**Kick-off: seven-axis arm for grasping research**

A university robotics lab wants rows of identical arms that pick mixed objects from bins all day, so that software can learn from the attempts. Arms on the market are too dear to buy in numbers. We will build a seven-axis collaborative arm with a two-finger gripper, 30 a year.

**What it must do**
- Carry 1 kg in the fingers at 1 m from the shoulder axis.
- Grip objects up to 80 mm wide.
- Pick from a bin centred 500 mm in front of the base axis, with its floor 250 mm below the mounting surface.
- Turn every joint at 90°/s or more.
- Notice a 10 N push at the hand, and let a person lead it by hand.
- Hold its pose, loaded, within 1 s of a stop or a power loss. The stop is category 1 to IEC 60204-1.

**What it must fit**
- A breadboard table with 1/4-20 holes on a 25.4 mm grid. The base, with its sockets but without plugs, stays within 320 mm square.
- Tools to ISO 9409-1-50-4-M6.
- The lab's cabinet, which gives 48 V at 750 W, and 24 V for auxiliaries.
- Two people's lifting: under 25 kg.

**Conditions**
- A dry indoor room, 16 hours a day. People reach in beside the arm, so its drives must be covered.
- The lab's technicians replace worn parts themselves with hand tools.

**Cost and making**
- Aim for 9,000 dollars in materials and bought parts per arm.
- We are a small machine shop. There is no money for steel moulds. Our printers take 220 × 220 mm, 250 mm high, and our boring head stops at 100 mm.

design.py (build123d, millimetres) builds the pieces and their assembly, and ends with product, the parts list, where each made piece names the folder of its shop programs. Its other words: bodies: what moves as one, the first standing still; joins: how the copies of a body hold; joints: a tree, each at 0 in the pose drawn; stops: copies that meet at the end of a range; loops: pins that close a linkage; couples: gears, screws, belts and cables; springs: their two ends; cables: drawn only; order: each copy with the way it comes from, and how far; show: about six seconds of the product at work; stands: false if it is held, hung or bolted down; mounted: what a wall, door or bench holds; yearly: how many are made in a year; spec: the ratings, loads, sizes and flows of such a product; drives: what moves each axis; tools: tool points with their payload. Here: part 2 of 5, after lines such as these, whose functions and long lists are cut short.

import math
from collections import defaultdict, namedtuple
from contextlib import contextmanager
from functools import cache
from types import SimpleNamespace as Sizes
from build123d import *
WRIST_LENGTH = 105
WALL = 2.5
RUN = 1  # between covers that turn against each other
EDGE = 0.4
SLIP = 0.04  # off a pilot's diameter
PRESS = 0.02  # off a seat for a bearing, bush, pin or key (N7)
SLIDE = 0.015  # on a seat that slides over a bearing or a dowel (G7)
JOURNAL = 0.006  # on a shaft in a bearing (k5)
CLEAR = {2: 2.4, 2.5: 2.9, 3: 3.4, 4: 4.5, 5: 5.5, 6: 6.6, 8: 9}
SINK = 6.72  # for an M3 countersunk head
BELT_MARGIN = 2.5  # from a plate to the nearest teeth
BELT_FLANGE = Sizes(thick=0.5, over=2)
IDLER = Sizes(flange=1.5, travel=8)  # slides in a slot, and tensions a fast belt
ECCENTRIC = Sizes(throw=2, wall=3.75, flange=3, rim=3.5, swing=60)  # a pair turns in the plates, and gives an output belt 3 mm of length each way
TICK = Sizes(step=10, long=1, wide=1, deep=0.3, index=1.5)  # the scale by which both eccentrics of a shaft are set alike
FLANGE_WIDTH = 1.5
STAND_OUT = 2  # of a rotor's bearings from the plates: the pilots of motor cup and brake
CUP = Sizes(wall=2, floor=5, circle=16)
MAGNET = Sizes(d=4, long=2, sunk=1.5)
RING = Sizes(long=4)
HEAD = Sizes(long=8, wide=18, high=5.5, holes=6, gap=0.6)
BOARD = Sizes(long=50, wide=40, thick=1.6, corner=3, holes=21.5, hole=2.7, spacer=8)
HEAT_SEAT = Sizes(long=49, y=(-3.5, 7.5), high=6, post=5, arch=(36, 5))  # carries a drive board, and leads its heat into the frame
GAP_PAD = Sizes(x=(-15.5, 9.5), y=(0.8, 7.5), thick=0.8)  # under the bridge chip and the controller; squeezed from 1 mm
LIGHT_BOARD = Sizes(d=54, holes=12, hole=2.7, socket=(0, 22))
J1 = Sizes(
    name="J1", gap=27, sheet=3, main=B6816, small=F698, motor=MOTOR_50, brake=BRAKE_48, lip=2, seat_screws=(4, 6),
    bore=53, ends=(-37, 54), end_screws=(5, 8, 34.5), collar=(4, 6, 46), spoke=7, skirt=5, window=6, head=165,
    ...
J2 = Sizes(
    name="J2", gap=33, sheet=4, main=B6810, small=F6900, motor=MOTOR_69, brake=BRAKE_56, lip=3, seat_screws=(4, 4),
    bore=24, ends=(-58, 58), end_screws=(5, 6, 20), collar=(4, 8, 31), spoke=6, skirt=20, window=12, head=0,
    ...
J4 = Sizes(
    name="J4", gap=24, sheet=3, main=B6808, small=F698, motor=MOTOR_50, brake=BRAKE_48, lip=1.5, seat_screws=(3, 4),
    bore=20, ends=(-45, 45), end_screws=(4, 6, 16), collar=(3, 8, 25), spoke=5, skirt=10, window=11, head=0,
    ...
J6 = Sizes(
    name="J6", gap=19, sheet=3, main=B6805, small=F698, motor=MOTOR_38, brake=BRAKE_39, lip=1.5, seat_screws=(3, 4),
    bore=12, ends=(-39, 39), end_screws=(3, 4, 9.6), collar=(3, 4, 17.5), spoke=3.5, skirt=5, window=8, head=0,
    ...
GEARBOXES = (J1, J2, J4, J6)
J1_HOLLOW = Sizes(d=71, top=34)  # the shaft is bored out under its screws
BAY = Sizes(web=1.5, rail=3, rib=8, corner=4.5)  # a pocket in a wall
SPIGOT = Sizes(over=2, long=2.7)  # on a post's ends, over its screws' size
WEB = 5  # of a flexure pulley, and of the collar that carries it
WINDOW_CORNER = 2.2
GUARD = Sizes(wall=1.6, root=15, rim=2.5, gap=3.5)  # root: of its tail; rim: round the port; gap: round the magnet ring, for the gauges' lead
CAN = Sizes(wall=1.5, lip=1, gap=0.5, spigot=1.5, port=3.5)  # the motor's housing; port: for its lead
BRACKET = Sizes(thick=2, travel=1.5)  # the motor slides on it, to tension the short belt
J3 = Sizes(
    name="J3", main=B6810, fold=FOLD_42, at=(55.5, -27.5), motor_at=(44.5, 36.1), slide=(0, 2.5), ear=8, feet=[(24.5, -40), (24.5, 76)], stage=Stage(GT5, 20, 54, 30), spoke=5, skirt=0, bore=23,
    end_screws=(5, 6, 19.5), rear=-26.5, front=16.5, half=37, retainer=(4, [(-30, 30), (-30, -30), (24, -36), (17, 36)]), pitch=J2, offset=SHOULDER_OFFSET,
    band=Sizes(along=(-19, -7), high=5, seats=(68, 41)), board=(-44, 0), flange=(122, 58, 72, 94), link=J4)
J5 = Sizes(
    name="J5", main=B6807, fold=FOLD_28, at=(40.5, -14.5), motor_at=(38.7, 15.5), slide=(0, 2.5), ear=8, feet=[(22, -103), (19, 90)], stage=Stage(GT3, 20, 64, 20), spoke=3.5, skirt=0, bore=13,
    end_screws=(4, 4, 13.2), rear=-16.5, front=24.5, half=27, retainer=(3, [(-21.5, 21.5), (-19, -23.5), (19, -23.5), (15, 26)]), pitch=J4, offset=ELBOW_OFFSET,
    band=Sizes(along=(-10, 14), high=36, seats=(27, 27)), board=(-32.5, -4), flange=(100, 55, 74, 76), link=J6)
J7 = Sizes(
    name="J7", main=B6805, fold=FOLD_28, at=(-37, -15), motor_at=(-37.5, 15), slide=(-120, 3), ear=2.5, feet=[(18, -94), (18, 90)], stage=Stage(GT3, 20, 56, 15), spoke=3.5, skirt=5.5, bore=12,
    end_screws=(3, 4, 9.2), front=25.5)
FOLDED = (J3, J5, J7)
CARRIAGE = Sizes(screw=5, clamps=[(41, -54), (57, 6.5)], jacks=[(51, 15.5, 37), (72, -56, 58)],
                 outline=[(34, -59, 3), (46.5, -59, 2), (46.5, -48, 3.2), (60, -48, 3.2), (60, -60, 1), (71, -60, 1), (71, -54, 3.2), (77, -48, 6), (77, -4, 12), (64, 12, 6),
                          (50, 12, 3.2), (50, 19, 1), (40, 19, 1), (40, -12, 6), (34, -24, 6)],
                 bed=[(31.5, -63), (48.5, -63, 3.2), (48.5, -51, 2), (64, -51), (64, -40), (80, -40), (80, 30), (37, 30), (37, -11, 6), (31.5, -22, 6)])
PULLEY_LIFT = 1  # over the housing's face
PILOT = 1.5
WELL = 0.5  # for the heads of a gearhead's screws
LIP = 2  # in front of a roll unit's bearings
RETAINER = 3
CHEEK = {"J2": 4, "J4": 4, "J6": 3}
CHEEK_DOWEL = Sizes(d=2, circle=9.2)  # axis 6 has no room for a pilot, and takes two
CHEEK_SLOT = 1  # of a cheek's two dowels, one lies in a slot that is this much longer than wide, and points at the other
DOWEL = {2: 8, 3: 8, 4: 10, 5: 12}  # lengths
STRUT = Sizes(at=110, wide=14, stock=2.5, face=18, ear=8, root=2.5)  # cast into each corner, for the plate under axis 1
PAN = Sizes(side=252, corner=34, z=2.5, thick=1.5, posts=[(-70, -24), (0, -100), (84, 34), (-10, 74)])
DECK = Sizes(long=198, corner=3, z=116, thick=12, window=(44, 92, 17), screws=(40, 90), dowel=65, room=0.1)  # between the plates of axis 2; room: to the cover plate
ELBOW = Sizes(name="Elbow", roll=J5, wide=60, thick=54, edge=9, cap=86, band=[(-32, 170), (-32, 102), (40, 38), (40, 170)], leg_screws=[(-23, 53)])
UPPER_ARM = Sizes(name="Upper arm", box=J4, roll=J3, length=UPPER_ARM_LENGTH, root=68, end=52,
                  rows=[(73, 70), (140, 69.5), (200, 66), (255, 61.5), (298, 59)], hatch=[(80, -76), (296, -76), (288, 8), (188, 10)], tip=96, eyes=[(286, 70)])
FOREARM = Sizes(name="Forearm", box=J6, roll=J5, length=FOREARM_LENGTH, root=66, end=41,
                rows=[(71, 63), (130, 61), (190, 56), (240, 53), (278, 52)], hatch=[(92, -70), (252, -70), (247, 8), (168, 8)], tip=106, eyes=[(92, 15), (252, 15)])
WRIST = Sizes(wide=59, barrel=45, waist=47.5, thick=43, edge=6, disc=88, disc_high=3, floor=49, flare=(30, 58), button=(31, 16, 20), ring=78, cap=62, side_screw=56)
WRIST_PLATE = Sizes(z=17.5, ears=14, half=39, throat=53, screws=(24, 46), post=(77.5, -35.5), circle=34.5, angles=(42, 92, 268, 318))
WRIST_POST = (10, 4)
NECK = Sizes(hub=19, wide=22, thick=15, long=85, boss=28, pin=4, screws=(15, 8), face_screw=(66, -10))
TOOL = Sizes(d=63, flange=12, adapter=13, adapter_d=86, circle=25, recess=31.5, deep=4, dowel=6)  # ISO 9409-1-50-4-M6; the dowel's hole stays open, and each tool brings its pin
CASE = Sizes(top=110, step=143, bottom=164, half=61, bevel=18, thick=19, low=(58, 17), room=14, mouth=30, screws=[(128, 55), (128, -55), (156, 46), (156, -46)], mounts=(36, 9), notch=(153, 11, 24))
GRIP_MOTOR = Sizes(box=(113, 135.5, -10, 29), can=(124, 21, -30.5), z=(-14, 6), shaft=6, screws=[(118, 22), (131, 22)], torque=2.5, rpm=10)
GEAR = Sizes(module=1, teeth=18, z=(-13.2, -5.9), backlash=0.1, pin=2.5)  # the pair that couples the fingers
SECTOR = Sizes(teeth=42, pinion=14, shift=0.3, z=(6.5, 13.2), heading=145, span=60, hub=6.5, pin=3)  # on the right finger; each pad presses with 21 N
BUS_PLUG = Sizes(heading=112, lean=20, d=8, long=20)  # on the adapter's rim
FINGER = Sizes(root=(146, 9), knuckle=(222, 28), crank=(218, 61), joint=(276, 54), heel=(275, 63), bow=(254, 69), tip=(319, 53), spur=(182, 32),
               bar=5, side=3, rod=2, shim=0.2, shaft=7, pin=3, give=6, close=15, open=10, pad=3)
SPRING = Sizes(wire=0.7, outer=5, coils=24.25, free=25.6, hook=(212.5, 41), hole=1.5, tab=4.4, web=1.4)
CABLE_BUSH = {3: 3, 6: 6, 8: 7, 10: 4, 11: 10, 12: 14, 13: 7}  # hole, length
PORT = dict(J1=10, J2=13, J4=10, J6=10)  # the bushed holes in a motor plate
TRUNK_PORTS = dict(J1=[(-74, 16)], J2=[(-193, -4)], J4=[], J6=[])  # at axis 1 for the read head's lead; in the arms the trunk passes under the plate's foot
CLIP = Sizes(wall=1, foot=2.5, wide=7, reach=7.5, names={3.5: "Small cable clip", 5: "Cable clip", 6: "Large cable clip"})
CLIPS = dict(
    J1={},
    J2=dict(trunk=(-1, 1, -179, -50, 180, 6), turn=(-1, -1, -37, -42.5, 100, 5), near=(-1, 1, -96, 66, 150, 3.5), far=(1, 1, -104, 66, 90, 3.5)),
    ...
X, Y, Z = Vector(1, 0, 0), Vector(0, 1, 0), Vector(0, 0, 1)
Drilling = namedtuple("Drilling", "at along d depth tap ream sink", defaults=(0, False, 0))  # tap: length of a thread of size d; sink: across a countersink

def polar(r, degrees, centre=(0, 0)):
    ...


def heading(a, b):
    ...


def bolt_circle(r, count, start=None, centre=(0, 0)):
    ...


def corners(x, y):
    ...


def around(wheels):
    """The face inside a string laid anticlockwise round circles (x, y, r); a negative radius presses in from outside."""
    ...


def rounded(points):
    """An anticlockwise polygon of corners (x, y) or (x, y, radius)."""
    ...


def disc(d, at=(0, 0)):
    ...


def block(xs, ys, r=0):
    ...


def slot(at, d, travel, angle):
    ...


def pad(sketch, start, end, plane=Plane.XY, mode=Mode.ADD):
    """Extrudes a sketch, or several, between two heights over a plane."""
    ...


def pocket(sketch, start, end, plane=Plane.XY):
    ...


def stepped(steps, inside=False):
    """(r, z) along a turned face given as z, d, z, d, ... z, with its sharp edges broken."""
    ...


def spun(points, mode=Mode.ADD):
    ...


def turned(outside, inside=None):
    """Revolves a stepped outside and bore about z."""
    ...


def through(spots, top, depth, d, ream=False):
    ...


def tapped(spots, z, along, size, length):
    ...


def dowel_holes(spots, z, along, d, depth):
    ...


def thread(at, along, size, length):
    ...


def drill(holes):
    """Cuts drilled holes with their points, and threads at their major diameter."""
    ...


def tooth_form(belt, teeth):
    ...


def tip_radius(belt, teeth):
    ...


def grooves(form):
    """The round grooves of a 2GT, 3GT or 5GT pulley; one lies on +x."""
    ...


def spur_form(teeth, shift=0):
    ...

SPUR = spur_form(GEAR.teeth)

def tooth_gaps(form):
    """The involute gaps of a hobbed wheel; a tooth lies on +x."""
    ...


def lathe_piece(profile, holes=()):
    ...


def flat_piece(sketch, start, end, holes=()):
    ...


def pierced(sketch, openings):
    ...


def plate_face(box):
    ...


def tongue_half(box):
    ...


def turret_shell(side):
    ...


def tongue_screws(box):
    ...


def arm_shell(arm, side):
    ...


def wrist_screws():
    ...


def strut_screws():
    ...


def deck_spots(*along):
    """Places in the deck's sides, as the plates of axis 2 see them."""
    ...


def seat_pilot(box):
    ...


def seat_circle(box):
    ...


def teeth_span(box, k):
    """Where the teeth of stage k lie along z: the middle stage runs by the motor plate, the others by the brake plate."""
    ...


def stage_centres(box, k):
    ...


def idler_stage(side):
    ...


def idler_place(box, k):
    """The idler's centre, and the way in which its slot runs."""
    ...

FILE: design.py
def eccentric_sizes(box):
    """A bush that carries the slow layshaft's bearing off its centre; two screws in arc slots clamp its flange."""
    e, body, angle = ECCENTRIC, box.small.D + 2 * ECCENTRIC.wall, heading((0, 0), box.shafts[0]) + 90
    centre, circle, top = polar(-e.throw, angle, box.shafts[0]), body / 2 + e.rim, box.sheet + e.flange
    return Sizes(body=body, centre=centre, angle=angle, circle=circle, top=top, index=circle + e.rim + TICK.index, screws=bolt_circle(circle, 2, angle, centre),
                 profile=([0, body, box.sheet, 2 * (circle + e.rim), top],), spanner_holes=through(bolt_circle(circle, 2, 90), top, e.flange, 3))


def eccentric_slots(e):
    with BuildSketch() as slots:
        for middle in (0, 180):
            with BuildLine(mode=Mode.PRIVATE):
                arc = CenterArc((0, 0), e.circle, middle - ECCENTRIC.swing, 2 * ECCENTRIC.swing)
            SlotArc(arc, CLEAR[3])
    return slots.sketch


def eccentric_ticks(e):
    """On the flange's rim; they are read against a small hole in the plate."""
    angles = range(90 - ECCENTRIC.swing, 91 + ECCENTRIC.swing, TICK.step)
    return [[polar(e.circle + ECCENTRIC.rim + s * (TICK.long - TICK.wide / 2), a) for s in (1, -1)] for a in angles]


def eccentric(box):
    e = eccentric_sizes(box)
    with BuildPart() as piece:
        turned(*e.profile)
        pocket([disc(box.small.D + SLIDE, (ECCENTRIC.throw, 0)), eccentric_slots(e)], 0, e.top)
        pocket([around([(*end, TICK.wide / 2) for end in tick]) for tick in eccentric_ticks(e)], e.top - TICK.deep, e.top)
        drill(e.spanner_holes)
    return piece.part


def belt_wheels(stage, pinion, wheel, idler, lift):
    wheels = [(*pinion, tip_radius(stage.belt, stage.pinion) + lift), (*wheel, tip_radius(stage.belt, stage.wheel) + lift)]
    if idler:
        wheels.insert(2 if stage.idler_side > 0 else 1, (*idler, lift - stage.belt.idler - stage.belt.back))
    return wheels


def belt_run(drive, k):
    """Stage, pinion, wheel and idler; k counts from the output back."""
    if drive in FOLDED:
        return (drive.fold.stage, drive.motor_at, drive.at, None) if k else (drive.stage, drive.at, (0, 0), None)
    return drive.stages[k], *stage_centres(drive, k), idler_place(drive, k)[0] if k else None


def belt(drive, k):
    """A timing belt's back; its teeth lie in the pulleys' grooves"""
    run = belt_run(drive, k)
    with BuildPart() as piece:
        pad(around(belt_wheels(*run, run[0].belt.back)), 0, run[0].width)
        pocket(around(belt_wheels(*run, 0.02)), 0, run[0].width)
    return piece.part


def ring_bore(drive):
    return drive.main.d + (0 if drive is J7 else 3)


def ring_outside(bore):
    return bore + 2 * max(5, round(bore / 8))


def head_radius(drive):
    return ring_outside(ring_bore(drive)) / 2 + HEAD.gap + HEAD.long / 2


def head_screws(drive, angle):
    return bolt_circle(HEAD.holes, 2, angle + 90, polar(head_radius(drive), angle))


def board_screws(at, angle=0):
    return bolt_circle(BOARD.holes, 2, angle, at)


def cup_screws(at=(0, 0)):
    return bolt_circle(CUP.circle, 3, 0, at)


def encoder_screws(encoder):
    return bolt_circle(encoder.screws[1], 2, 0)


def brake_screws(brake, at=(0, 0)):
    return bolt_circle(brake.screws[1], 3, 90, at)


def rib_places(box):
    return [box.wall.first + k * box.wall.pitch for k in range(box.wall.ribs)]


def wall_spots(box, dowelled, sides=(1, -1)):
    """The second rib from each end takes a dowel, the others a screw."""
    return [(x, s * box.wall.y) for s in sides for k, x in enumerate(rib_places(box)) if (k in (1, box.wall.ribs - 2)) == dowelled]


def plate_ports(box):
    return TRUNK_PORTS[box.name] + ([box.guard.port] if box.guard else [])


def clip_screws(box, side):
    return [polar(CLIP.reach, angle, (x, y)) for plate, _, x, y, angle, _ in CLIPS[box.name].values() if plate == side]


def plate_bores(box):
    """For the bearing seat, the eccentric and the two small bearings; bored in one set-up with the dowels' holes."""
    e, play = eccentric_sizes(box), 2 * SLIP if box is J1 else SLIDE  # the largest seat is milled, being beyond the boring head
    return [(seat_pilot(box) + play, (0, 0)), (e.body + SLIDE, e.centre), *[(box.small.D + SLIDE, p) for p in box.shafts[1:]]]


def rotor_recess(box):
    """The flange of a rotor's bearing is let into the plate by this."""
    return STAND_OUT + box.sheet + FLANGE_WIDTH - box.small.B


def plate_outline(box, side):
    """A frame plate as the laser cuts it, with stock in its bores; the one under axis 1 reaches out to the plinth's struts."""
    wheels = box.outline
    if box is J1 and side < 0:
        ears = [(*p, STRUT.ear) for p in strut_screws()]
        wheels = [ears[0], (70, 132, -20), (-70, 132, -20), ears[1], (-136, 0, -40), ears[2], ears[3], box.outline[3]]
    (size, count), (at, angle) = box.seat_screws, idler_place(box, idler_stage(side))
    openings = [*[disc(round(d) - 2, p) for d, p in plate_bores(box)], *[disc(CLEAR[size], p) for p in bolt_circle(seat_circle(box), count)]]
    openings += [slot(at, CLEAR[4], IDLER.travel, angle)]
    if side < 0:
        openings += [disc(CLEAR[3], p) for p in cup_screws(box.shafts[2])] + [disc(PORT[box.name], p) for p in plate_ports(box)]
    return pierced(around(wheels), openings)


def plate_holes(box, side):
    """All made from the inner face."""
    e = eccentric_sizes(box)
    taps = [(3, box.cover_screws + e.screws + clip_screws(box, side) + (tongue_screws(box) if box.wall else []))]
    if side > 0:
        taps += [(box.brake.screws[0], brake_screws(box.brake, box.shafts[2]))]
    else:
        taps += [(2.5, head_screws(box, box.head) + [p for b in box.boards for p in board_screws(b)]), (3, PAN.posts if box is J1 else [])]
    if box.wall:
        plain, fitted = [(box.wall.screw, wall_spots(box, False))], [(box.wall.screw, wall_spots(box, True))]
    else:
        plain, fitted = [(5, strut_screws() if side < 0 else [])], [(box.post[1] + SPIGOT.over, box.posts)]
    if box is J2:
        plain, fitted = plain + [(5, deck_spots(*DECK.screws))], fitted + [(5, deck_spots(DECK.dowel))]
    face, out, deep = side * box.gap, side * Z, box.sheet + 0.5
    holes = [Drilling(Vector(*p, face), out, CLEAR[size], deep) for size, spots in plain for p in spots]
    holes += [Drilling(Vector(*polar(e.index, e.angle + 90 * side, e.centre), face), out, TICK.index, deep)]
    holes += [Drilling(Vector(*p, face), out, d + SLIDE, deep, 0, True, d + 2 * EDGE) for d, spots in fitted for p in spots]
    return holes + [h for size, spots in taps for h in tapped(spots, face, out, size, deep + 1)]


def frame_plate(box, side):
    face = side * box.gap
    with BuildPart() as plate:
        pad(plate_outline(box, side), face, side * plate_face(box))
        drill([Drilling(Vector(*p, face), side * Z, d, box.sheet + 0.5, sink=d + 2 * EDGE) for d, p in plate_bores(box)] + plate_holes(box, side))
        pocket(disc(box.small.flange + 0.5, box.shafts[2]), face, face + side * rotor_recess(box))
    return plate.part


def guard_outline(box, inset):
    """A round room with a tail to the port, hollowed where the slow wheel passes."""
    (x, y, r), port, stage = box.guard.room, box.guard.port, box.stages[1]
    wheel = tip_radius(stage.belt, stage.wheel) + stage.belt.back + ECCENTRIC.throw + 0.5
    root = polar(r - GUARD.root, heading((x, y), port) + 15, (x, y))
    with BuildSketch() as sketch:
        add(disc(2 * (r - inset), (x, y)))
        add(around([(*root, GUARD.root - inset), (*port, PORT[box.name] / 2 + GUARD.rim - inset)]))
        add(disc(2 * (wheel + inset), box.shafts[0]), mode=Mode.SUBTRACT)
    return sketch.sketch


def cable_guard(box):
    """Stands on the motor plate, and shuts the leads' loose turn off from wheel, pulley and belts."""
    top = box.gap + teeth_span(box, 0)[0] - BELT_FLANGE.thick - RUN
    with BuildPart() as guard:
        pad(guard_outline(box, 0), 0, top)
        pocket(guard_outline(box, GUARD.wall), 0, top - GUARD.wall)
        pocket(disc(ring_outside(ring_bore(box)) + 2 * GUARD.gap), 0, top)
    return guard.part


def wall_sizes(box):
    """A wall lies on its inner face, with y across the gap; the foot stands up at its root."""
    w, f, ribs = box.wall, box.foot, rib_places(box)
    strip = lambda start, end, half, r: rounded([(start, -half, r), (end, -half, r), (end, half, r), (start, half, r)])
    return Sizes(outline=strip(f.x if f else ribs[0] - BAY.rib / 2, ribs[-1] + BAY.rib / 2, box.gap, 0),
                 bays=[strip(a + BAY.rib / 2, b - BAY.rib / 2, box.gap - BAY.rail, BAY.corner) for a, b in zip(ribs, ribs[1:])][1 if f else 0:],
                 foot=f and strip(f.x, f.x + f.thick, box.gap, 0), high=w.thick / 2 + f.y - w.y + f.screw + 1 if f else w.thick)


def wall_holes(box):
    w, f, holes = box.wall, box.foot, []
    for s in (1, -1):
        holes += tapped([(x, s * box.gap) for x, _ in wall_spots(box, False, [1])], w.thick / 2, -s * Y, w.screw, 2 * w.screw + 2)
        holes += dowel_holes([(x, s * box.gap) for x, _ in wall_spots(box, True, [1])], w.thick / 2, -s * Y, w.screw, DOWEL[w.screw] - box.sheet + 1)
    if f:
        z = w.thick / 2 + f.y - w.y
        holes += [Drilling(Vector(f.x, s * f.z, z), X, CLEAR[f.screw], f.thick + 0.5) for s in (1, -1)]
        holes += [Drilling(Vector(f.x, 0, z), X, f.screw + 0.1, f.thick + 0.5, 0, True, f.screw + 1)]
    return holes


def side_wall(box):
    s = wall_sizes(box)
    with BuildPart() as wall:
        pad(s.outline, 0, box.wall.thick)
        if s.foot:
            pad(s.foot, box.wall.thick, s.high)
        pocket(s.bays, BAY.web, box.wall.thick)
        drill(wall_holes(box))
    return wall.part


def post_profile(d, size, long):
    spigot = size + SPIGOT.over - SLIP
    return ([-SPIGOT.long, spigot, 0, d, long, spigot, long + SPIGOT.long],)


def post_holes(size, long):
    return tapped([(0, 0)], -SPIGOT.long, Z, size, 2 * size + 3) + tapped([(0, 0)], long + SPIGOT.long, -Z, size, 2 * size + 3)


def post(d, size, long):
    return lathe_piece(post_profile(d, size, long), post_holes(size, long))


def collar_radius(box):
    return box.collar[2] + box.collar[0]


def window_height(box):
    return RING.long + 1 + box.window / 2 - box.gap


def web_height(box):
    return teeth_span(box, 0)[0] + box.skirt


def joint_shaft_profile(box):
    d, web, (low, high) = box.main.d, web_height(box), box.ends
    steps = [low, d + JOURNAL, -box.gap, d + 3 - SLIP, web - WEB, 2 * collar_radius(box), web, d + 3 - SLIP, box.gap, d + JOURNAL, high]
    if box is not J6:
        steps = ([low - 2, box.bore + 3] if box.wall else []) + steps + [box.bore + 3, high + 2]
    return steps, [steps[0], *([J1_HOLLOW.d, J1_HOLLOW.top] if box is J1 else []), box.bore, steps[-1]]


def shaft_screws(drive):
    """In a hollow shaft's end; the narrow deck leaves two of its circle out."""
    _, count, r = drive.end_screws
    return [p for p in bolt_circle(r, count, 0) if abs(p[1]) < J2.gap] if drive is J1 else bolt_circle(r, count)


def shaft_dowels(drive):
    """Their size and places, between the screws."""
    size, count, r = drive.end_screws
    return (CHEEK_DOWEL.d, bolt_circle(CHEEK_DOWEL.circle, 2, 0)) if drive is J6 else (size, [polar(r, 180 / count if drive is J1 else 180)])


def joint_shaft_holes(box):
    size, (low, high), (pin, pins) = box.end_screws[0], box.ends, shaft_dowels(box)
    holes = tapped(bolt_circle(box.collar[2], box.collar[1]), web_height(box), -Z, box.collar[0], WEB + 1.5)
    for z, inward in ((high, -Z), (low, Z)) if box.wall else ((high, -Z),):
        holes += tapped(shaft_screws(box), z, inward, size, 2 * size + 2)
        holes += dowel_holes([p[::-1] for p in pins] if box is J6 else pins, z, inward, pin, DOWEL[pin] - 2)
    return holes + [Drilling(Vector(ring_bore(box) / 2, 0, window_height(box)), -X, box.window, ring_bore(box) + 0.5 if box.wall else CABLE_BUSH[box.window] + 2)]


def joint_shaft(box):
    return lathe_piece(joint_shaft_profile(box), joint_shaft_holes(box))


def flexure(drive):
    """An output pulley's sizes: its rim hangs on four spokes, two of them gauged. z = 0 under the web."""
    geared = drive in FOLDED
    stage, d = drive.stage if geared else drive.stages[0], drive.main.d
    form, low, high = tooth_form(stage.belt, stage.wheel), -drive.skirt, stage.width + 1 - drive.skirt
    rim = math.floor(2 * (form.root - 3)) / 2
    bore = [d + SLIP, shaft_end(drive) - drive.front - PULLEY_LIFT, drive.bore + (-2 if drive is J7 else 3)] if geared else [d + 3]
    if drive.skirt:
        profile = [low, 2 * form.tip, high], [low, 2 * rim, 0, *bore, WEB, 2 * rim, high]
    else:
        boss = SLIP - PULLEY_LIFT - LIP  # a roll unit's bearings lie between this boss and the shaft's shoulder
        profile = [boss, d + 3.5, 0, 2 * form.tip, high], [boss, *bore, WEB, 2 * rim, high]
    size, count, r = drive.end_screws if geared else drive.collar
    return Sizes(form=form, teeth=(low, high), rim=rim, hub=d / 2 + 2 if geared else collar_radius(drive) + 0.5, spoke=drive.spoke, profile=profile, screws=bolt_circle(r, count), size=size)


def flexure_windows(f):
    with BuildSketch() as windows:
        Circle(f.rim - 0.5)
        Circle(f.hub, mode=Mode.SUBTRACT)
        Rectangle(2 * f.rim, f.spoke, mode=Mode.SUBTRACT)
        Rectangle(f.spoke, 2 * f.rim, mode=Mode.SUBTRACT)
        fillet(windows.vertices(), WINDOW_CORNER if f.rim - f.hub < 9 else WINDOW_CORNER + 1)
    return windows.sketch


def pulley_screws(drive):
    """These hold a roll unit's pulley while its belt is tensioned, before covers and flange go on."""
    _, count, r = drive.end_screws
    return bolt_circle(r, 2, 360 / count) if drive in (J3, J5) else []


def pulley_holes(drive):
    pin, pins = shaft_dowels(drive)
    sunk = [Drilling(Vector(*p, WEB), -Z, CLEAR[3], WEB, sink=SINK + 0.2) for p in pulley_screws(drive)]
    return [] if drive in GEARBOXES else sunk + through(pins, WEB, WEB - 0.5, pin + SLIDE, True)


def flexure_pulley(drive):
    f = flexure(drive)
    with BuildPart() as pulley:
        turned(*f.profile)
        pocket(grooves(f.form), *f.teeth)
        pocket([flexure_windows(f), *[disc(CLEAR[f.size], p) for p in f.screws]], -1, WEB)
        drill(pulley_holes(drive))
    return pulley.part


def belt_flange_outline(drive):
    f = flexure(drive)
    return pierced(disc(round(2 * (f.form.tip + BELT_FLANGE.over))), [disc(2 * f.rim)])


def belt_flange(drive):
    return flat_piece(belt_flange_outline(drive), 0, BELT_FLANGE.thick)


def key_width(shaft):
    return 2 if shaft <= 8 else 3 if shaft <= 10 else 4  # DIN 6885


def keyway(bore):
    half = key_width(bore) / 2
    return rounded([(0, -half), (bore / 2 + half, -half), (bore / 2 + half, half), (0, half)])


def key_size(box, k):
    """Seat, width and length of the DIN 6885 key in the wheel of stage k."""
    seat = box.small.d + 2
    return seat, key_width(seat), min(box.stages[k].width // 2 * 2, 14)


def wheel_sizes(box, k):
    stage, seat = box.stages[k], key_size(box, k)[0]
    form, wide = tooth_form(stage.belt, stage.wheel), stage.width + 1
    circle, count, share = (round(0.64 * form.tip), 8, 0.65) if box is J2 else (round(0.58 * form.tip), 6, 0.7)
    return Sizes(form=form, wide=wide, profile=([0, 2 * form.tip, wide, seat + 3, wide + 1], [0, seat, wide + 1]), bore=seat,
                 holes=through(bolt_circle(circle, count), wide, wide, round(share * circle)))


def wheel(box, k):
    w = wheel_sizes(box, k)
    with BuildPart() as piece:
        turned(*w.profile)
        pocket(grooves(w.form), 0, w.wide)
        pocket(keyway(w.bore), 0, w.wide + 1)
        drill(w.holes)
    return piece.part


def layshaft_sizes(box, k):
    """The pinion of stage k lies toward +z, the wheel's seat toward -z."""
    stage, (seat, key, long) = box.stages[k], key_size(box, k + 1)
    form, d = tooth_form(stage.belt, stage.pinion), box.small.d + JOURNAL
    inner, outer = box.gap - FLANGE_WIDTH, box.gap - BELT_MARGIN
    shoulder, teeth = box.stages[k + 1].width + 1 - outer, (outer - stage.width - 1, outer)
    steps = [-inner - box.small.B, d, -inner, seat - 0.02, shoulder, seat + 0.8, teeth[0], 2 * form.tip, outer, seat, inner, d, inner + box.small.B]
    return Sizes(form=form, teeth=teeth, profile=(steps,), shoulder=shoulder, key=key, key_long=long, key_at=(shoulder - inner) / 2, key_floor=seat / 2 - 0.6 * key)


def layshaft(box, k):
    s = layshaft_sizes(box, k)
    with BuildPart() as shaft:
        turned(*s.profile)
        pocket(grooves(s.form), *s.teeth)
        pocket(slot((0, s.key_at), s.key - PRESS, s.key_long - s.key, 90), s.key_floor, s.key_floor + s.key, Plane.YZ)
    return shaft.part


def rotor_shaft_sizes(box):
    stage, d, hub = box.stages[2], box.small.d, box.brake.hub
    form, teeth = tooth_form(stage.belt, stage.pinion), teeth_span(box, 2)
    outer, rotor = plate_face(box) + STAND_OUT, -plate_face(box) - CUP.floor - 1
    inner, top = outer - box.small.B, plate_face(box) + box.brake.long + box.brake.encoder.long - 3
    steps = [rotor - box.motor.long, box.motor.bore - SLIP, rotor, d - 0.5, -outer, d + JOURNAL, -inner, d + 2, teeth[0], 2 * form.tip, teeth[1], d + 2, inner, d + JOURNAL]
    steps += [outer, hub.d - SLIP, top]
    return Sizes(form=form, teeth=teeth, profile=(steps,), rotor=rotor, hub=outer + 1, magnet=top - MAGNET.sunk, flats=[(outer + 1, top, hub.d, hub.flat)],
                 holes=[Drilling(Vector(0, 0, top), -Z, MAGNET.d + 0.1, MAGNET.sunk)])


def mill_flats(flats):
    """Each from a height to the shaft's end, on a diameter, at a distance from the axis."""
    for start, end, d, flat in flats:
        pocket(block((-d, d), sorted((start, end))), flat, d, Plane.YZ)


def rotor_shaft(box):
    s = rotor_shaft_sizes(box)
    with BuildPart() as shaft:
        turned(*s.profile)
        pocket(grooves(s.form), *s.teeth)
        mill_flats(s.flats)
        drill(s.holes)
    return shaft.part


def cup_profile(box):
    m, top = box.motor, CUP.floor + 1 + box.motor.long
    return [0, m.d + 2 * CUP.wall, top], [0, box.small.D + SLIDE, CUP.floor, m.d - 2, CUP.floor + 1, m.d + SLIP, top]


def cup_holes():
    return tapped(cup_screws(), 0, Z, 3, CUP.floor + 1)


def motor_cup(box):
    return lathe_piece(cup_profile(box), cup_holes())


# ---- Roll units in the yokes
def leg_inside(roll):
    return tongue_half(roll.pitch) + RUN + WALL + 1


def housing_floor(roll):
    return roll.pitch.tongue + 2 * RUN + WALL + 1 - roll.offset


def shell_screws(roll):
    return [(s * (roll.pitch.ends[1] - 4.5), housing_floor(roll) + 3.5) for s in (1, -1)]


def band_screws(roll):
    return [(x, roll.offset + roll.band.high) for x in roll.band.along]


def band_seat(roll, side):
    return side * roll.band.seats[side > 0]


def cheek_pattern(roll, dowelled):
    """Two rows of three, along the roll axis and below it: dowels at two opposite corners, screws at the rest."""
    floor, middle, half = housing_floor(roll), (roll.front + roll.rear) / 2, (roll.front - roll.rear) / 2 - 7
    return [(middle + k * half, floor - 14.5 + row * 5.5) for k in (-1, 0, 1) for row in (1, -1) if (k == row) == dowelled]


def travelled(drive, at, d):
    """What a circle covers as the gearhead slides."""
    return slot(at, d, drive.slide[1], drive.slide[0])


def fold_room(drive):
    return [travelled(drive, drive.at, drive.fold.d + 1), travelled(drive, drive.motor_at, can_sizes(drive.fold).d + 1.5)]


def housing_outline(roll, with_ear=False):
    """A block on two legs. At axis 3 a rib between gearhead and motor carries the carriage; at axis 5 an ear carries the gearhead, and two horns the band."""
    h, floor, inner, outer, band = roll.half, housing_floor(roll), leg_inside(roll), roll.pitch.ends[1], roll.band
    bridge, toe, (seat, other) = floor + 10, floor - 26, band.seats
    if roll is J3:
        right = [(outer, bridge + 4), (h + 8, bridge + 4), (h + 8, band.high - 14), (seat, band.high - 14), (seat, band.high + 9, 3), (h + 8, band.high + 14), (h + 8, h + 5), (-12, h + 5, 10), (-h, h, 4)]
        right += [(-other, band.high + 6), (-other, band.high - 6), (-h, band.high - 16, 7)]
    else:
        reach, top = roll.at[0] + roll.fold.d / 2 + 2, band.high + 4.5
        side = [(outer, bridge - 7, 7), (reach, bridge + 2, 8), (reach, 3, 10), (47, 12, 8), (h, 14, 7)] if with_ear else [(outer, bridge + 4), (h, roll.at[1])]
        right = [*side, (h, top, 2), (h - 11, top, 2), (h - 11, h + 3, 6.5), (11 - h, h + 3, 6.5), (11 - h, top, 2), (-h, top, 2)]
    outline = rounded([(inner, floor, 7.5), (inner, toe, 2), (outer, toe, 2), *right, (-h, bridge, 7), (-outer, bridge, 2), (-outer, toe, 2), (-inner, toe, 2), (-inner, floor, 7.5)])
    return outline if with_ear else pierced(outline, fold_room(roll))


def ear_face(drive):
    """The face on which the pinion's bridge stands."""
    return drive.front - drive.skirt


def shaft_end(drive):
    return drive.front + PILOT + (PULLEY_LIFT if drive.skirt else 0)


def gearhead_screws(drive):
    return bolt_circle(drive.fold.front[1], 4, heading((0, 0), drive.at) + 45, drive.at)


def gearhead_slots(drive):
    """The gearhead slides in these to tension its belt."""
    return [travelled(drive, drive.at, drive.fold.pilot + 0.1), *[travelled(drive, p, CLEAR[drive.fold.front[0]]) for p in gearhead_screws(drive)]]


def gearhead_wells(drive):
    """They keep the screws' heads under the belt."""
    return [travelled(drive, p, 2.1 * drive.fold.front[0]) for p in gearhead_screws(drive)]


def bridge_sizes(drive):
    """A bridge straddles the belt, and holds the far end of the gearhead's shaft against its pull; where there is no carriage, it slides on slots of its own."""
    b, size, way = drive.fold.bearing, drive.fold.leg_screw, heading((0, 0), drive.at)
    under, feet = PULLEY_LIFT + drive.stage.width + 1.3, [polar(reach, way + a, drive.at) for reach, a in drive.feet]
    top, leg, shape = under + b.B, 2 * size + 1.5, (lambda p, d: disc(d, p)) if drive is J3 else (lambda p, d: travelled(drive, p, d))
    return Sizes(under=under, seat=top - 0.5 * size, top=top, boss=b.D + 5, leg=leg, feet=feet, legs=[shape(p, leg) for p in feet], slots=[shape(p, CLEAR[size]) for p in feet],
                 bore=Drilling(Vector(*drive.at, under), Z, b.D + SLIDE, b.B + 0.5, 0, True, b.D + 2 * EDGE))


def bridge_outline(drive):
    s = bridge_sizes(drive)
    r = (s.leg + (0.5 if drive is J3 else drive.slide[1] + 0.5)) / 2
    boss, lower, upper = (*drive.at, s.boss / 2 + 0.2), (*s.feet[0], r), (*s.feet[1], r)
    return around([boss, lower, upper] if drive is J3 else [boss, lower, boss, upper])


def pinion_bridge(drive):
    s = bridge_sizes(drive)
    with BuildPart() as bridge:
        pad(s.legs, 0, s.under)
        pad(bridge_outline(drive), s.under, s.seat)
        pad(disc(s.boss, drive.at), s.seat, s.top)
        pocket(s.slots, 0, s.seat)
        drill([s.bore])
    return bridge.part


def bridge_taps(drive):
    return tapped(bridge_sizes(drive).feet, ear_face(drive), -Z, drive.fold.leg_screw, drive.ear + 2)


def carriage_slots():
    return [travelled(J3, p, CLEAR[CARRIAGE.screw]) for p in CARRIAGE.clamps]


def carriage_holes():
    holes = [Drilling(Vector(*p, J3.front), -Z, CLEAR[3], J3.ear + 0.5, sink=SINK) for p in gearhead_screws(J3)] + bridge_taps(J3)
    return holes + [thread((x, y, J3.front - J3.ear / 2), -X, 4, 14) for x, y, _ in CARRIAGE.jacks]


def make_j3_carriage():
    return flat_piece(pierced(rounded(CARRIAGE.outline), [disc(J3.fold.pilot + SLIDE, J3.at), *carriage_slots()]), J3.front - J3.ear, J3.front, carriage_holes())


def housing_holes(roll):
    size, spots = roll.retainer
    holes = tapped(spots, roll.rear, Z, size, 2 * size + 1)
    holes += tapped(CARRIAGE.clamps, roll.front - roll.ear, -Z, CARRIAGE.screw, 9.5) if roll is J3 else bridge_taps(roll)
    holes += tapped(shell_screws(roll), roll.rear, Z, 3, 8) + tapped(shell_screws(roll), roll.front, -Z, 3, 8)
    outer, bolt = roll.pitch.ends[1], roll.pitch.end_screws[0]
    for s in (1, -1):
        holes += [thread((s * outer, y, z), -s * X, bolt, outer - leg_inside(roll) + 2) for z, y in cheek_pattern(roll, False)]
        holes += [h for z, y in cheek_pattern(roll, True) for h in dowel_holes([(s * outer, y)], z, -s * X, bolt, outer - leg_inside(roll) + 1)]
        holes += [thread((-band_seat(roll, -s), roll.band.high, z), -s * X, 3, 6) for z in roll.band.along]
    return holes


def roll_housing(roll):
    with BuildPart() as housing:
        pad(housing_outline(roll), roll.rear, roll.front - roll.ear)
        pad(housing_outline(roll, roll is J5), roll.front - roll.ear, roll.front)
        seat = roll.main.D - PRESS
        spun([(0, roll.rear), *stepped([roll.rear, seat, roll.front - LIP], True)[:2], (seat / 2, roll.front - LIP), (0, roll.front - LIP)], Mode.SUBTRACT)
        pocket([disc(roll.main.D - 3), *([rounded(CARRIAGE.bed)] if roll is J3 else gearhead_slots(roll))], roll.front - roll.ear, roll.front)
        if roll is J5:
            pocket(gearhead_wells(roll), roll.front - WELL, roll.front)
        drill(housing_holes(roll))
    return housing.part


def bracket_face(drive):
    """The gearhead's rear face, and the motor's front face."""
    return ear_face(drive) - drive.ear - drive.fold.long


def bracket_screws(drive, at):
    return bolt_circle(drive.fold.rear[1], 2, heading(drive.at, drive.motor_at) + 90, at)


def bracket_outline(drive):
    fold, way = drive.fold, heading(drive.at, drive.motor_at)
    size, r = fold.rear[0], sum(fold.rear) + 1
    openings = [disc(fold.axle + 3, drive.at), *[disc(CLEAR[size], p) for p in bracket_screws(drive, drive.at)]]
    openings += [slot(drive.motor_at, fold.axle + 3, BRACKET.travel, way), *[slot(p, CLEAR[size], BRACKET.travel, way) for p in bracket_screws(drive, drive.motor_at)]]
    return pierced(around([(*drive.at, r), (*drive.motor_at, r)]), openings)


def motor_bracket(drive):
    return flat_piece(bracket_outline(drive), 0, BRACKET.thick)


def can_sizes(fold):
    """A small motor's can, and the shield that is pressed into its mouth and carries the brake. z = 0 on the bracket."""
    m, b, d = fold.motor, fold.journal, fold.motor.d + 2 * CAN.wall
    floor = CAN.lip + b.B
    stator, shield = floor + CAN.gap, floor + m.long + 2 * CAN.gap
    top, mouth, port = shield + b.B, m.d + 1, shield - 5.5
    return Sizes(d=d, port=port, floor=floor, stator=stator, shield=shield, top=top,
                 can=([0, d, top], [0, b.D - 1.2, CAN.lip - 0.1, b.D + SLIDE, floor, m.d - 1, stator, m.d + SLIP, shield, mouth, top]),
                 can_holes=tapped(bolt_circle(fold.rear[1], 2, 90), 0, Z, fold.rear[0], floor + 1) + [Drilling(Vector(d / 2, 0, port), -X, CAN.port, 2 * CAN.wall)],
                 lid=([shield, mouth + 2 * PRESS, top, fold.brake.bore, top + CAN.spigot], [shield, b.D + SLIDE, top, b.D - 1.2, top + CAN.spigot]),
                 lid_holes=tapped(brake_screws(fold.brake), top, -Z, fold.brake.screws[0], b.B + 1))


def motor_can(fold):
    return lathe_piece(can_sizes(fold).can, can_sizes(fold).can_holes)


def motor_shield(fold):
    return lathe_piece(can_sizes(fold).lid, can_sizes(fold).lid_holes)


def pulley_span(fold):
    """Of the short belt's pulleys, behind the bracket's face."""
    return -BRACKET.thick - fold.stage.width - 2.5, -BRACKET.thick - 0.5


def axle_flat(fold):
    return pulley_span(fold)[1], pulley_span(fold)[0], fold.axle, fold.axle / 2 - 0.5


def motor_shaft_sizes(fold):
    """The encoder's magnet is bonded on its end."""
    c, d, hub, bore = can_sizes(fold), fold.journal.d + JOURNAL, fold.brake.hub, fold.motor.bore
    top, seat = c.top + fold.brake.long + fold.brake.encoder.long - 4.5, c.top + CAN.spigot + 1
    steps = [pulley_span(fold)[0], fold.axle - SLIP, CAN.lip, d, c.floor, bore + 0.4, c.stator, bore - SLIP, c.shield, d, c.top, hub.d - SLIP, top]
    return Sizes(profile=(steps,), hub=seat, magnet=top, flats=[(seat, top, hub.d, hub.flat), axle_flat(fold)])


def motor_shaft(fold):
    s = motor_shaft_sizes(fold)
    with BuildPart() as shaft:
        turned(*s.profile)
        mill_flats(s.flats)
    return shaft.part


def spacer_profile(roll):
    long = roll.front - LIP - roll.rear - 2 * roll.main.B
    return [0, roll.main.D - 0.2, long], [0, roll.main.D - 4, long]


def retainer_outline(roll):
    size, spots = roll.retainer
    outline = block((roll.board[0] - 5, roll.half - 2), (-roll.half - size - 1, head_radius(roll) + 6), 4)
    return pierced(outline, [disc(roll.main.D - 3), *fold_room(roll), *[disc(CLEAR[size], p) for p in spots]])


def retainer_holes(roll):
    return tapped(head_screws(roll, 90) + board_screws(roll.board, 90), roll.rear, -Z, 2.5, RETAINER + 1.5)


def retainer(roll):
    return flat_piece(retainer_outline(roll), roll.rear - RETAINER, roll.rear, retainer_holes(roll))


def roll_shaft_profile(drive):
    d, top = drive.main.d, shaft_end(drive)
    steps = [-drive.front - RING.long - 0.5, d + JOURNAL, top] if drive is J7 else [drive.rear - RETAINER - RING.long - 0.5, d + 3 - SLIP, drive.rear, d + JOURNAL, top]
    return steps, [steps[0], drive.bore, top]


def roll_shaft_holes(drive):
    (size, pins), end = shaft_dowels(drive), shaft_end(drive)
    holes = tapped(shaft_screws(drive), end, -Z, size, 2 * size + 4) + tapped(pulley_screws(drive), end, -Z, 3, 7) + dowel_holes(pins, end, -Z, size, 8)
    return holes + ([Drilling(Vector(0, drive.main.d / 2, 0), -Y, NECK.pin, drive.main.d + 1, 0, True)] if drive is J7 else [])


def roll_shaft(drive):
    return lathe_piece(roll_shaft_profile(drive), roll_shaft_holes(drive))


def flange_hub(roll):
    return roll.main.d + 6


def link_flange_profile(roll):
    d, face, top, room = roll.flange
    web = roll.front + PULLEY_LIFT + WEB
    return [web - 2, roll.bore + 3 - SLIP, web, roll.main.d + 3, web + 1, flange_hub(roll), face, d, top], [web - 2, roll.bore, web + 5, roll.main.d, face + 4, room, top]


def link_flange_holes(roll):
    (size, pins), f, web, top = shaft_dowels(roll), roll.link.foot, roll.front + PULLEY_LIFT + WEB, roll.flange[2]
    holes = [Drilling(Vector(*p, web), Z, CLEAR[size], 5.5) for p in shaft_screws(roll)] + [Drilling(Vector(*p, web), Z, size + SLIDE, 5.5, 0, True, size + 2 * EDGE) for p in pins]
    holes += tapped(corners(f.z, f.y), top, -Z, f.screw, 9.5) + dowel_holes(bolt_circle(f.y, 2, 90), top, -Z, f.screw, 8)
    return holes + [Drilling(Vector(flange_hub(roll) / 2, 0, gauge_port(roll)), -X, 3, 5)]


def gauge_port(roll):
    return roll.front + PULLEY_LIFT + WEB + 7


def link_flange(roll):
    return lathe_piece(link_flange_profile(roll), link_flange_holes(roll))


def pinion_sizes(drive):
    form, wide = tooth_form(drive.stage.belt, drive.stage.pinion), drive.stage.width + 1
    return Sizes(form=form, teeth=(0, wide), profile=([0, 2 * form.tip, wide], [0, drive.fold.shaft, wide]))


def pinion(sizes, gaps=grooves):
    start, bore, end = sizes.profile[1]
    with BuildPart() as piece:
        turned(*sizes.profile)
        pocket(keyway(bore), start, end)
        pocket(gaps(sizes.form), *sizes.teeth)
    return piece.part


def cheek_spots(box, dowelled=False):
    """A cheek's screws or dowels into the next link, in that link's x and z."""
    if box is J6:
        return [] if dowelled else [(x, s * (WRIST_PLATE.z + J7.front) / 2) for x in WRIST_PLATE.screws for s in (1, -1)]
    roll = J3 if box is J2 else J5
    return [(x, y + roll.offset) for x, y in cheek_pattern(roll, dowelled)]

def cheek_outline(box):
    size, spots = box.end_screws[0], cheek_spots(box)
    (x0, z1), (x1, z0) = spots[0], spots[-1]
    rim = [(x0, z0), (x1, z0), (x1, z1), (x0, z1)][0 if box is J6 else 2:]
    rim = rim[:-1] + ELBOW.leg_screws if box is J4 else rim
    outline = around([(0, 0, box.main.d / 2 + 4), *[(*p, 1.6 * size) for p in rim]])
    return pierced(outline, [disc(box.bore + (0 if box is J6 else 3.2)), *[disc(CLEAR[size], p) for p in spots]])


def cheek_dowels(box):
    """Their size and places; the first two stand in one piece."""
    pin, pins = shaft_dowels(box)
    return pin, cheek_spots(box, True) + pins


def cheek_slot(box):
    """It takes up the scatter in the two dowels' distance, and its flanks still carry their torque."""
    pin, (at, other, *_) = cheek_dowels(box)
    return slot(at, pin + SLIDE, CHEEK_SLOT, heading(at, other))


def cheek_holes(box):
    size, thick, (pin, pins) = box.end_screws[0], CHEEK[box.name], cheek_dowels(box)
    holes = through(shaft_screws(box), thick, thick, CLEAR[size]) + through(pins[1:], thick, thick, pin + SLIDE, True)
    return holes + (tapped(ELBOW.leg_screws, thick, -Z, 3, thick + 1.5) if box is J4 else [])


def cheek(box):
    return flat_piece(pierced(cheek_outline(box), [cheek_slot(box)]), 0, CHEEK[box.name], cheek_holes(box))


# ---- Wrist frame, in the frame of axis 7: the drive plate lies toward +z, the sensor plate toward -z
def in_j7(x, y):
    return x - WRIST_LENGTH, -y


def wrist_plate_outline(side):
    p = WRIST_PLATE
    ears, inner = p.ears - WRIST_LENGTH, tongue_half(J6) + RUN + WALL + 1
    throat = p.throat - WRIST_LENGTH if side > 0 else -J7.main.D / 2 - 4.5
    with BuildSketch() as sketch:
        add(rounded([(0, -p.half), (0, p.half), (ears, p.half, 2), (ears, inner, 2), (throat, inner, 3.5 if side > 0 else 12), (throat, -inner, 3.5 if side > 0 else 12), (ears, -inner, 2), (ears, -p.half, 2)]))
        with BuildLine():
            ThreePointArc((0, -p.half), (p.half, 0), (0, p.half))
            Line((0, p.half), (0, -p.half))
        make_face()
        x, y = in_j7(*p.post)
        for s in (1, -1) if side > 0 else (1,):
            add(around([(x - s * 16, s * (p.half - 1), 0), (x + s * 16, s * (p.half - 1), 0), (x, s * y, WRIST_POST[0] / 2 + 1)]))
        if side < 0:
            add([room.face() for room in fold_room(J7)], mode=Mode.SUBTRACT)
    return sketch.sketch


def wrist_belt_room():
    """Sunk into the drive plate round the bearing's boss, for the pulley's skirt, the belt and the bridge."""
    f, s, (x, y), r = flexure(J7), bridge_sizes(J7), J7.at, J7.fold.d / 2
    with BuildSketch() as room:
        add(around([(0, 0, f.form.tip + BELT_FLANGE.over + RUN), (x, y, r - RUN)]))
        for reach in [(x - r, y, r - 2), *[(*p, s.leg / 2 + J7.slide[1]) for p in s.feet]]:
            add(around([(x, y, r + 2), reach]))
        add(disc(2 * (f.rim - RUN)), mode=Mode.SUBTRACT)
    return room.sketch


def wrist_plate_holes(side):
    p, thick = WRIST_PLATE, J7.front - WRIST_PLATE.z
    face, way = side * J7.front, -side * Z
    holes = tapped([in_j7(*s) for s in wrist_screws()], face, way, 3, thick + 1.5) + [Drilling(Vector(*in_j7(*p.post), face), way, WRIST_POST[1] + SPIGOT.over, thick + 0.5, 0, True)]
    holes += [thread((x - WRIST_LENGTH, s * p.half, side * (p.z + thick / 2)), -s * Y, 3, 11 if x in p.screws else 6) for x in (*p.screws, WRIST.side_screw) for s in (1, -1)]
    return holes + (tapped(head_screws(J7, 0) + board_screws((0, 0), 90), face, way, 2.5, thick + 1.5) if side < 0 else bridge_taps(J7))


def wrist_plate(side):
    z, b, seat = WRIST_PLATE.z, J7.main, (J7.main.D - PRESS) / 2
    with BuildPart() as plate:
        pad(wrist_plate_outline(side), side * z, side * J7.front)
        spun([(r, side * h) for r, h in [(0, z), (seat + EDGE, z), (seat, z + EDGE), (seat, z + b.B), (0, z + b.B)]], Mode.SUBTRACT)
        pocket(disc(b.D - 4), side * z, side * J7.front)
        if side > 0:
            pocket(wrist_belt_room(), ear_face(J7), J7.front)
            pocket(gearhead_slots(J7), z, J7.front)
            pocket(gearhead_wells(J7), ear_face(J7) - WELL, ear_face(J7))
        drill(wrist_plate_holes(side))
    return plate.part


# ---- Hand
def neck_outline():
    return around([(0, 0, NECK.hub), (50, 18 - NECK.wide, 18), (NECK.long, -NECK.wide, 0), (NECK.long, NECK.wide, 0), (50, NECK.wide - 18, 18)])


def neck_holes():
    holes = [thread((NECK.long, y, z), -X, 4, 10) for y, z in corners(*NECK.screws)] + [thread((*NECK.face_screw, NECK.thick), -Z, 3, 7)._replace(sink=SINK)]
    return holes + [*[Drilling(s * (NECK.hub + 0.1) * Y, -s * Y, NECK.pin - PRESS, 10, 0, True) for s in (1, -1)], Drilling(Vector(NECK.long, 0, 0), -X, 20, 60)]


def make_hand_neck():
    with BuildPart() as neck:
        pad(neck_outline(), -NECK.thick, NECK.thick)
        pad(disc(NECK.boss), -WRIST_PLATE.z, WRIST_PLATE.z)
        pocket(disc(J7.main.d + SLIP), -WRIST_PLATE.z, WRIST_PLATE.z)
        drill(neck_holes())
    return neck.part


TOOL_FLANGE_PROFILE = [0, TOOL.d, TOOL.flange], [0, 20, TOOL.flange - TOOL.deep, TOOL.recess, TOOL.flange]
ADAPTER_PROFILE = [1 - TOOL.deep, TOOL.recess - SLIP, 0, TOOL.adapter_d, TOOL.adapter], [1 - TOOL.deep, 24, TOOL.adapter]
TOOL_DOWEL = polar(TOOL.circle, 45)
ADAPTER_SCREWS = bolt_circle(TOOL.circle, 2, 90)
TOOL_FLANGE_WELLS = [(corners(*NECK.screws), 8, TOOL.flange, 3.5)]  # spots, diameter, mouth, floor
ADAPTER_WELLS = [(ADAPTER_SCREWS, 11, TOOL.adapter, 6.5), (corners(*CASE.mounts), 8, 0, 5)]


def tool_flange_holes():
    return through(corners(*NECK.screws), TOOL.flange, TOOL.flange, CLEAR[4]) + tapped(bolt_circle(TOOL.circle, 4, 0), TOOL.flange, -Z, 6, TOOL.flange + 2) + through([TOOL_DOWEL], TOOL.flange, TOOL.flange, TOOL.dowel + SLIDE, True)


BUS_WAY = Vector(*polar(1, BUS_PLUG.heading))
BUS_AT = BUS_WAY * TOOL.adapter_d / 2 + Z * TOOL.adapter / 2


def adapter_holes():
    holes = through(ADAPTER_SCREWS, TOOL.adapter, TOOL.adapter, CLEAR[6]) + through(corners(*CASE.mounts), TOOL.adapter, TOOL.adapter, CLEAR[4])
    return holes + dowel_holes([TOOL_DOWEL], 0, Z, TOOL.dowel, 8) + [Drilling(BUS_AT, -BUS_WAY, 5, 32, 7)]


def counterbored(profile, holes, wells):
    with BuildPart() as piece:
        turned(*profile)
        drill(holes)
        for spots, d, mouth, floor in wells:
            pocket([disc(d, p) for p in spots], mouth, floor)
    return piece.part


def make_tool_flange():
    return counterbored(TOOL_FLANGE_PROFILE, tool_flange_holes(), TOOL_FLANGE_WELLS)


def make_gripper_adapter():
    return counterbored(ADAPTER_PROFILE, adapter_holes(), ADAPTER_WELLS)


# ---- Gripper
def case_outline():
    c = CASE
    half = [(c.top, c.half - c.bevel, 1), (c.top + c.bevel - 4, c.half, 1), (c.step, c.half, 1), (c.step + 3, c.low[0], 4.5), (c.bottom, c.low[0], 2)]
    return rounded([(x, -y, r) for x, y, r in half] + half[::-1])


def case_room():
    c = CASE
    return rounded([(c.top + 2.5, -31.5, 3.2), (c.bottom - 3, -31.5, 3.2), (c.bottom - 3, 31.5, 3.2), (142, 31.5, 1), (142, 50, 3.2), (127, 50, 3.2), (127, 31.5, 1), (c.top + 2.5, 31.5, 3.2)])


def case_mouth():
    return rounded([(CASE.bottom - 12, -CASE.mouth + 2), (CASE.bottom + 8, -CASE.mouth + 2), (CASE.bottom + 8, CASE.mouth - 2), (CASE.bottom - 12, CASE.mouth - 2)])


def case_notch():
    """Open in the front half, over the fingers' roots."""
    x, near, far = CASE.notch
    end, half = 2 * CASE.bottom - x, 2 * far - near
    return rounded([(x, -near, 3.2), (end, -half), (end, half), (x, near, 3.2)])


def case_step():
    return rounded([(CASE.step, -70), (CASE.bottom + 10, -70), (CASE.bottom + 10, 70), (CASE.step, 70)])


FINGER_HALF = FINGER.bar / 2 + FINGER.shim + FINGER.side
PLUG_AT = Vector(136, CASE.half, -8)
BUSH = Sizes(d=5, D=7, long=3, flange=10, thick=0.7)


def case_holes(side):
    c, (x, y) = CASE, FINGER.root
    holes = [Drilling(Vector(x, s * y, side * c.room), side * Z, BUSH.D - PRESS, c.thick - c.room + 0.5, 0, True) for s in (1, -1)]
    holes += [thread((c.top, s * c.mounts[0], side * c.mounts[1]), X, 4, 9) for s in (1, -1)]
    if side > 0:
        return holes + tapped(c.screws, 0, Z, 3, 10)
    holes += [Drilling(Vector(*p, 0), -Z, CLEAR[3], c.thick + 0.5) for p in c.screws]
    return holes + through(GRIP_MOTOR.screws, -c.room, c.thick - c.room, CLEAR[3]) + [thread(PLUG_AT, -Y, 6, 13), Drilling(Vector(c.top, 0, -5), X, 5, 3)]


def gripper_case(side):
    with BuildPart() as case:
        pad(case_outline(), 0, side * CASE.thick)
        pocket(case_step(), side * CASE.low[1], side * CASE.thick)
        pocket(case_room(), 0, side * CASE.room)
        pocket(case_mouth(), 0, side * (FINGER_HALF + 0.8))
        if side > 0:
            pocket(case_notch(), 0, CASE.thick)
        drill(case_holes(side))
    return case.part


def finger_shaft_sizes():
    inside = CASE.room - BUSH.thick - 0.1
    steps = [-CASE.low[1], BUSH.d - SLIP, GEAR.z[0], 2 * SPUR.tip, GEAR.z[1], FINGER.shaft - SLIP, inside, BUSH.d - SLIP, CASE.low[1]]
    return Sizes(form=SPUR, teeth=GEAR.z, profile=(steps,))


def finger_shaft_holes(side, stock=0):
    """The bar's pin lies under a gap on the left shaft and under a tooth on the right one, so that the two mesh; the right one takes the sector's too."""
    pins = [(Y, 0, GEAR.pin)] if side > 0 else [(X, 0, GEAR.pin), (Vector(*polar(1, SECTOR.heading)), sum(SECTOR.z) / 2, SECTOR.pin)]
    return [Drilling(way * (FINGER.shaft + stock) / 2 + z * Z, -way, d - PRESS, FINGER.shaft + stock + 0.5, 0, True) for way, z, d in pins]


def finger_shaft(side):
    s = finger_shaft_sizes()
    with BuildPart() as shaft:
        turned(*s.profile)
        pocket(tooth_gaps(SPUR), *s.teeth)
        drill(finger_shaft_holes(side))
    return shaft.part


SECTOR_FORM = spur_form(SECTOR.teeth, -SECTOR.shift)
SECTOR_AT = FINGER.root[0], -FINGER.root[1]
GRIP_MOTOR_AT = polar(GEAR.module * (SECTOR.teeth + SECTOR.pinion) / 2, SECTOR.heading, SECTOR_AT)


def grip_pinion_sizes():
    form, (low, high) = spur_form(SECTOR.pinion, SECTOR.shift), SECTOR.z
    return Sizes(form=form, teeth=SECTOR.z, profile=([low, 2 * form.tip, high], [low, GRIP_MOTOR.shaft, high]))


def sector_outline():
    ends = [polar(SECTOR_FORM.tip, s * SECTOR.span / 2) for s in (1, -1)]
    with BuildSketch() as sketch:
        with BuildLine():
            Polyline(ends[0], (0, 0), ends[1])
            ThreePointArc(ends[1], (SECTOR_FORM.tip, 0), ends[0])
        make_face()
        Circle(SECTOR.hub)
        fillet([v for v in sketch.vertices() if 0 < v.X < SECTOR.hub], 4.5)
    return sketch.sketch


def sector_holes():
    low, high = SECTOR.z
    return through([(0, 0)], high, high - low, FINGER.shaft, True) + dowel_holes([(0, SECTOR.hub)], (low + high) / 2, -Y, SECTOR.pin, 2 * SECTOR.hub + 0.5)


def make_gripper_sector():
    with BuildPart() as sector:
        pad(sector_outline(), *SECTOR.z)
        pocket(tooth_gaps(SECTOR_FORM), *SECTOR.z)
        drill(sector_holes())
    return sector.part


def turned_about(point, centre, degrees):
    return polar(math.dist(point, centre), heading(centre, point) + degrees, centre)


def drive_bar_outline():
    f = FINGER
    near, far = (turned_about(f.knuckle, f.root, angle) for angle in (0.2, f.give - 0.2))
    outline = around([(*f.root, 6.5), (157, 1.5, -6), (*f.knuckle, 4.8), (*f.crank, 4.5), (211, 35, -4), (152, 21, -6)])
    with BuildSketch() as tabbed:
        add(outline)
        add(slot(polar(SPRING.tab / 2, 0, SPRING.hook), SPRING.tab, SPRING.tab, 0))
    return pierced(tabbed.sketch, [around([(*near, f.pin / 2 + 0.35), (*far, f.pin / 2 + 0.35)])])


def drive_bar_holes():
    f = FINGER
    holes = through([f.root], f.bar / 2, f.bar, f.shaft, True) + through([f.crank], f.bar / 2, f.bar, f.pin + 0.1, True)
    return holes + through([SPRING.hook], f.bar / 2, f.bar, SPRING.hole) + [Drilling(Vector(*f.root) + 6.5 * Y, -Y, GEAR.pin - PRESS, 13.5, 0, True)]


def tab_relief():
    return disc(SPRING.tab + 1.6, SPRING.hook)


def make_drive_bar():
    with BuildPart() as bar:
        pad(drive_bar_outline(), -FINGER.bar / 2, FINGER.bar / 2)
        for s in (1, -1):
            pocket(tab_relief(), s * SPRING.web / 2, s * FINGER.bar / 2)
        drill(drive_bar_holes())
    return bar.part


def finger_link_outline():
    f = FINGER
    return around([(*f.root, 6), (*f.knuckle, 4.5), (*f.joint, 4.5), (216, 40.5, -10), (188.5, 26, -2.5), (*f.spur, 3.5), (176, 24, -2.5)])


def finger_link_holes():
    f = FINGER
    return through([f.root], f.side, f.side, f.shaft, True) + through([f.knuckle, f.joint, f.spur], f.side, f.side, f.pin - PRESS, True)


def make_finger_link():
    return flat_piece(finger_link_outline(), 0, FINGER.side, finger_link_holes())


def finger_rod_outline():
    f = FINGER
    return around([(*f.crank, 4), (f.bow[0], f.bow[1] - 33.5, -30), (*f.heel, 4), (f.bow[0], f.bow[1] - 26.5, 30)])


def finger_rod_holes():
    return through([FINGER.crank, FINGER.heel], FINGER.side, FINGER.side, FINGER.pin - PRESS, True)


def make_finger_rod():
    return flat_piece(finger_rod_outline(), 0, FINGER.side, finger_rod_holes())


def fingertip_outline():
    f = FINGER
    return around([(*f.joint, 4.5), (*f.tip, 3.5), (*f.heel, 4)])


def fingertip_tongue():
    return rounded([(FINGER.joint[0] - 14, 38), (FINGER.joint[0] + 10, 38), (FINGER.joint[0] + 10, 80), (FINGER.joint[0] - 14, 80)])


def fingertip_holes():
    return through([FINGER.joint, FINGER.heel], FINGER.bar / 2, FINGER.bar, FINGER.pin + 0.1, True)


def make_fingertip():
    with BuildPart() as tip:
        pad(fingertip_outline(), -FINGER_HALF, FINGER_HALF)
        for s in (1, -1):
            pocket(fingertip_tongue(), s * FINGER.bar / 2, s * FINGER_HALF)
        drill(fingertip_holes())
    return tip.part


PAD_LENGTH = 32


def finger_pad_outline():
    return rounded([(*p, 2) for p in corners(PAD_LENGTH / 2, FINGER_HALF + 0.3)])


def make_finger_pad():
    return flat_piece(finger_pad_outline(), 0, FINGER.pad)


# From hook to hook, on the wire's middle: behind the spur's pin, and against the near side of the tab's hole
SPRING_FROM = polar(-(FINGER.pin + SPRING.wire) / 2, heading(FINGER.spur, SPRING.hook), FINGER.spur)
SPRING_LENGTH = round(math.dist(SPRING_FROM, SPRING.hook) - (SPRING.hole - SPRING.wire) / 2, 1)


def make_finger_spring():
    return flat_piece(pierced(disc(SPRING.outer), [disc(SPRING.outer - 2 * SPRING.wire)]), 0, SPRING_LENGTH)


# ---- Bare circuit boards, and their seats
def heat_seat_outline():
    return block((-HEAT_SEAT.long / 2, HEAT_SEAT.long / 2), HEAT_SEAT.y, 1)


def heat_seat_posts():
    return [disc(HEAT_SEAT.post, p) for p in board_screws((0, 0))]


def heat_seat_holes():
    return through(board_screws((0, 0)), BOARD.spacer, BOARD.spacer, CLEAR[2.5])


def heat_seat_arch():
    return block((-HEAT_SEAT.arch[0] / 2, HEAT_SEAT.arch[0] / 2), (-BOARD.wide / 2, BOARD.wide / 2))


def heat_seat(arched):
    """Two posts for the board and a land for its gap pad; in the wrist it arches over the magnet ring."""
    with BuildPart() as seat:
        pad(heat_seat_outline(), 0, HEAT_SEAT.high)
        pad(block(GAP_PAD.x, GAP_PAD.y), HEAT_SEAT.high, BOARD.spacer - GAP_PAD.thick)
        pad(heat_seat_posts(), HEAT_SEAT.high, BOARD.spacer)
        if arched:
            pocket(heat_seat_arch(), 0, HEAT_SEAT.arch[1])
        drill(heat_seat_holes())
    return seat.part


def board_outline():
    return pierced(rounded([(*p, BOARD.corner) for p in corners(BOARD.long / 2, BOARD.wide / 2)]), [disc(BOARD.hole, p) for p in board_screws((0, 0))])


def make_drive_board():
    return flat_piece(board_outline(), 0, BOARD.thick)


def make_base_board():
    return flat_piece(board_outline(), 0, BOARD.thick)


def make_light_board():
    return flat_piece(pierced(disc(LIGHT_BOARD.d), [disc(LIGHT_BOARD.hole, p) for p in bolt_circle(LIGHT_BOARD.holes, 2, 0)]), 0, BOARD.thick)


# ---- The pieces of each family
def make_turret_right_shell():
    return turret_shell(1)


def make_upper_arm_right_shell():
    return arm_shell(UPPER_ARM, 1)


def make_forearm_right_shell():
    return arm_shell(FOREARM, 1)


def make_turret_left_shell():
    return turret_shell(-1)


def make_upper_arm_left_shell():
    return arm_shell(UPPER_ARM, -1)


def make_forearm_left_shell():
    return arm_shell(FOREARM, -1)
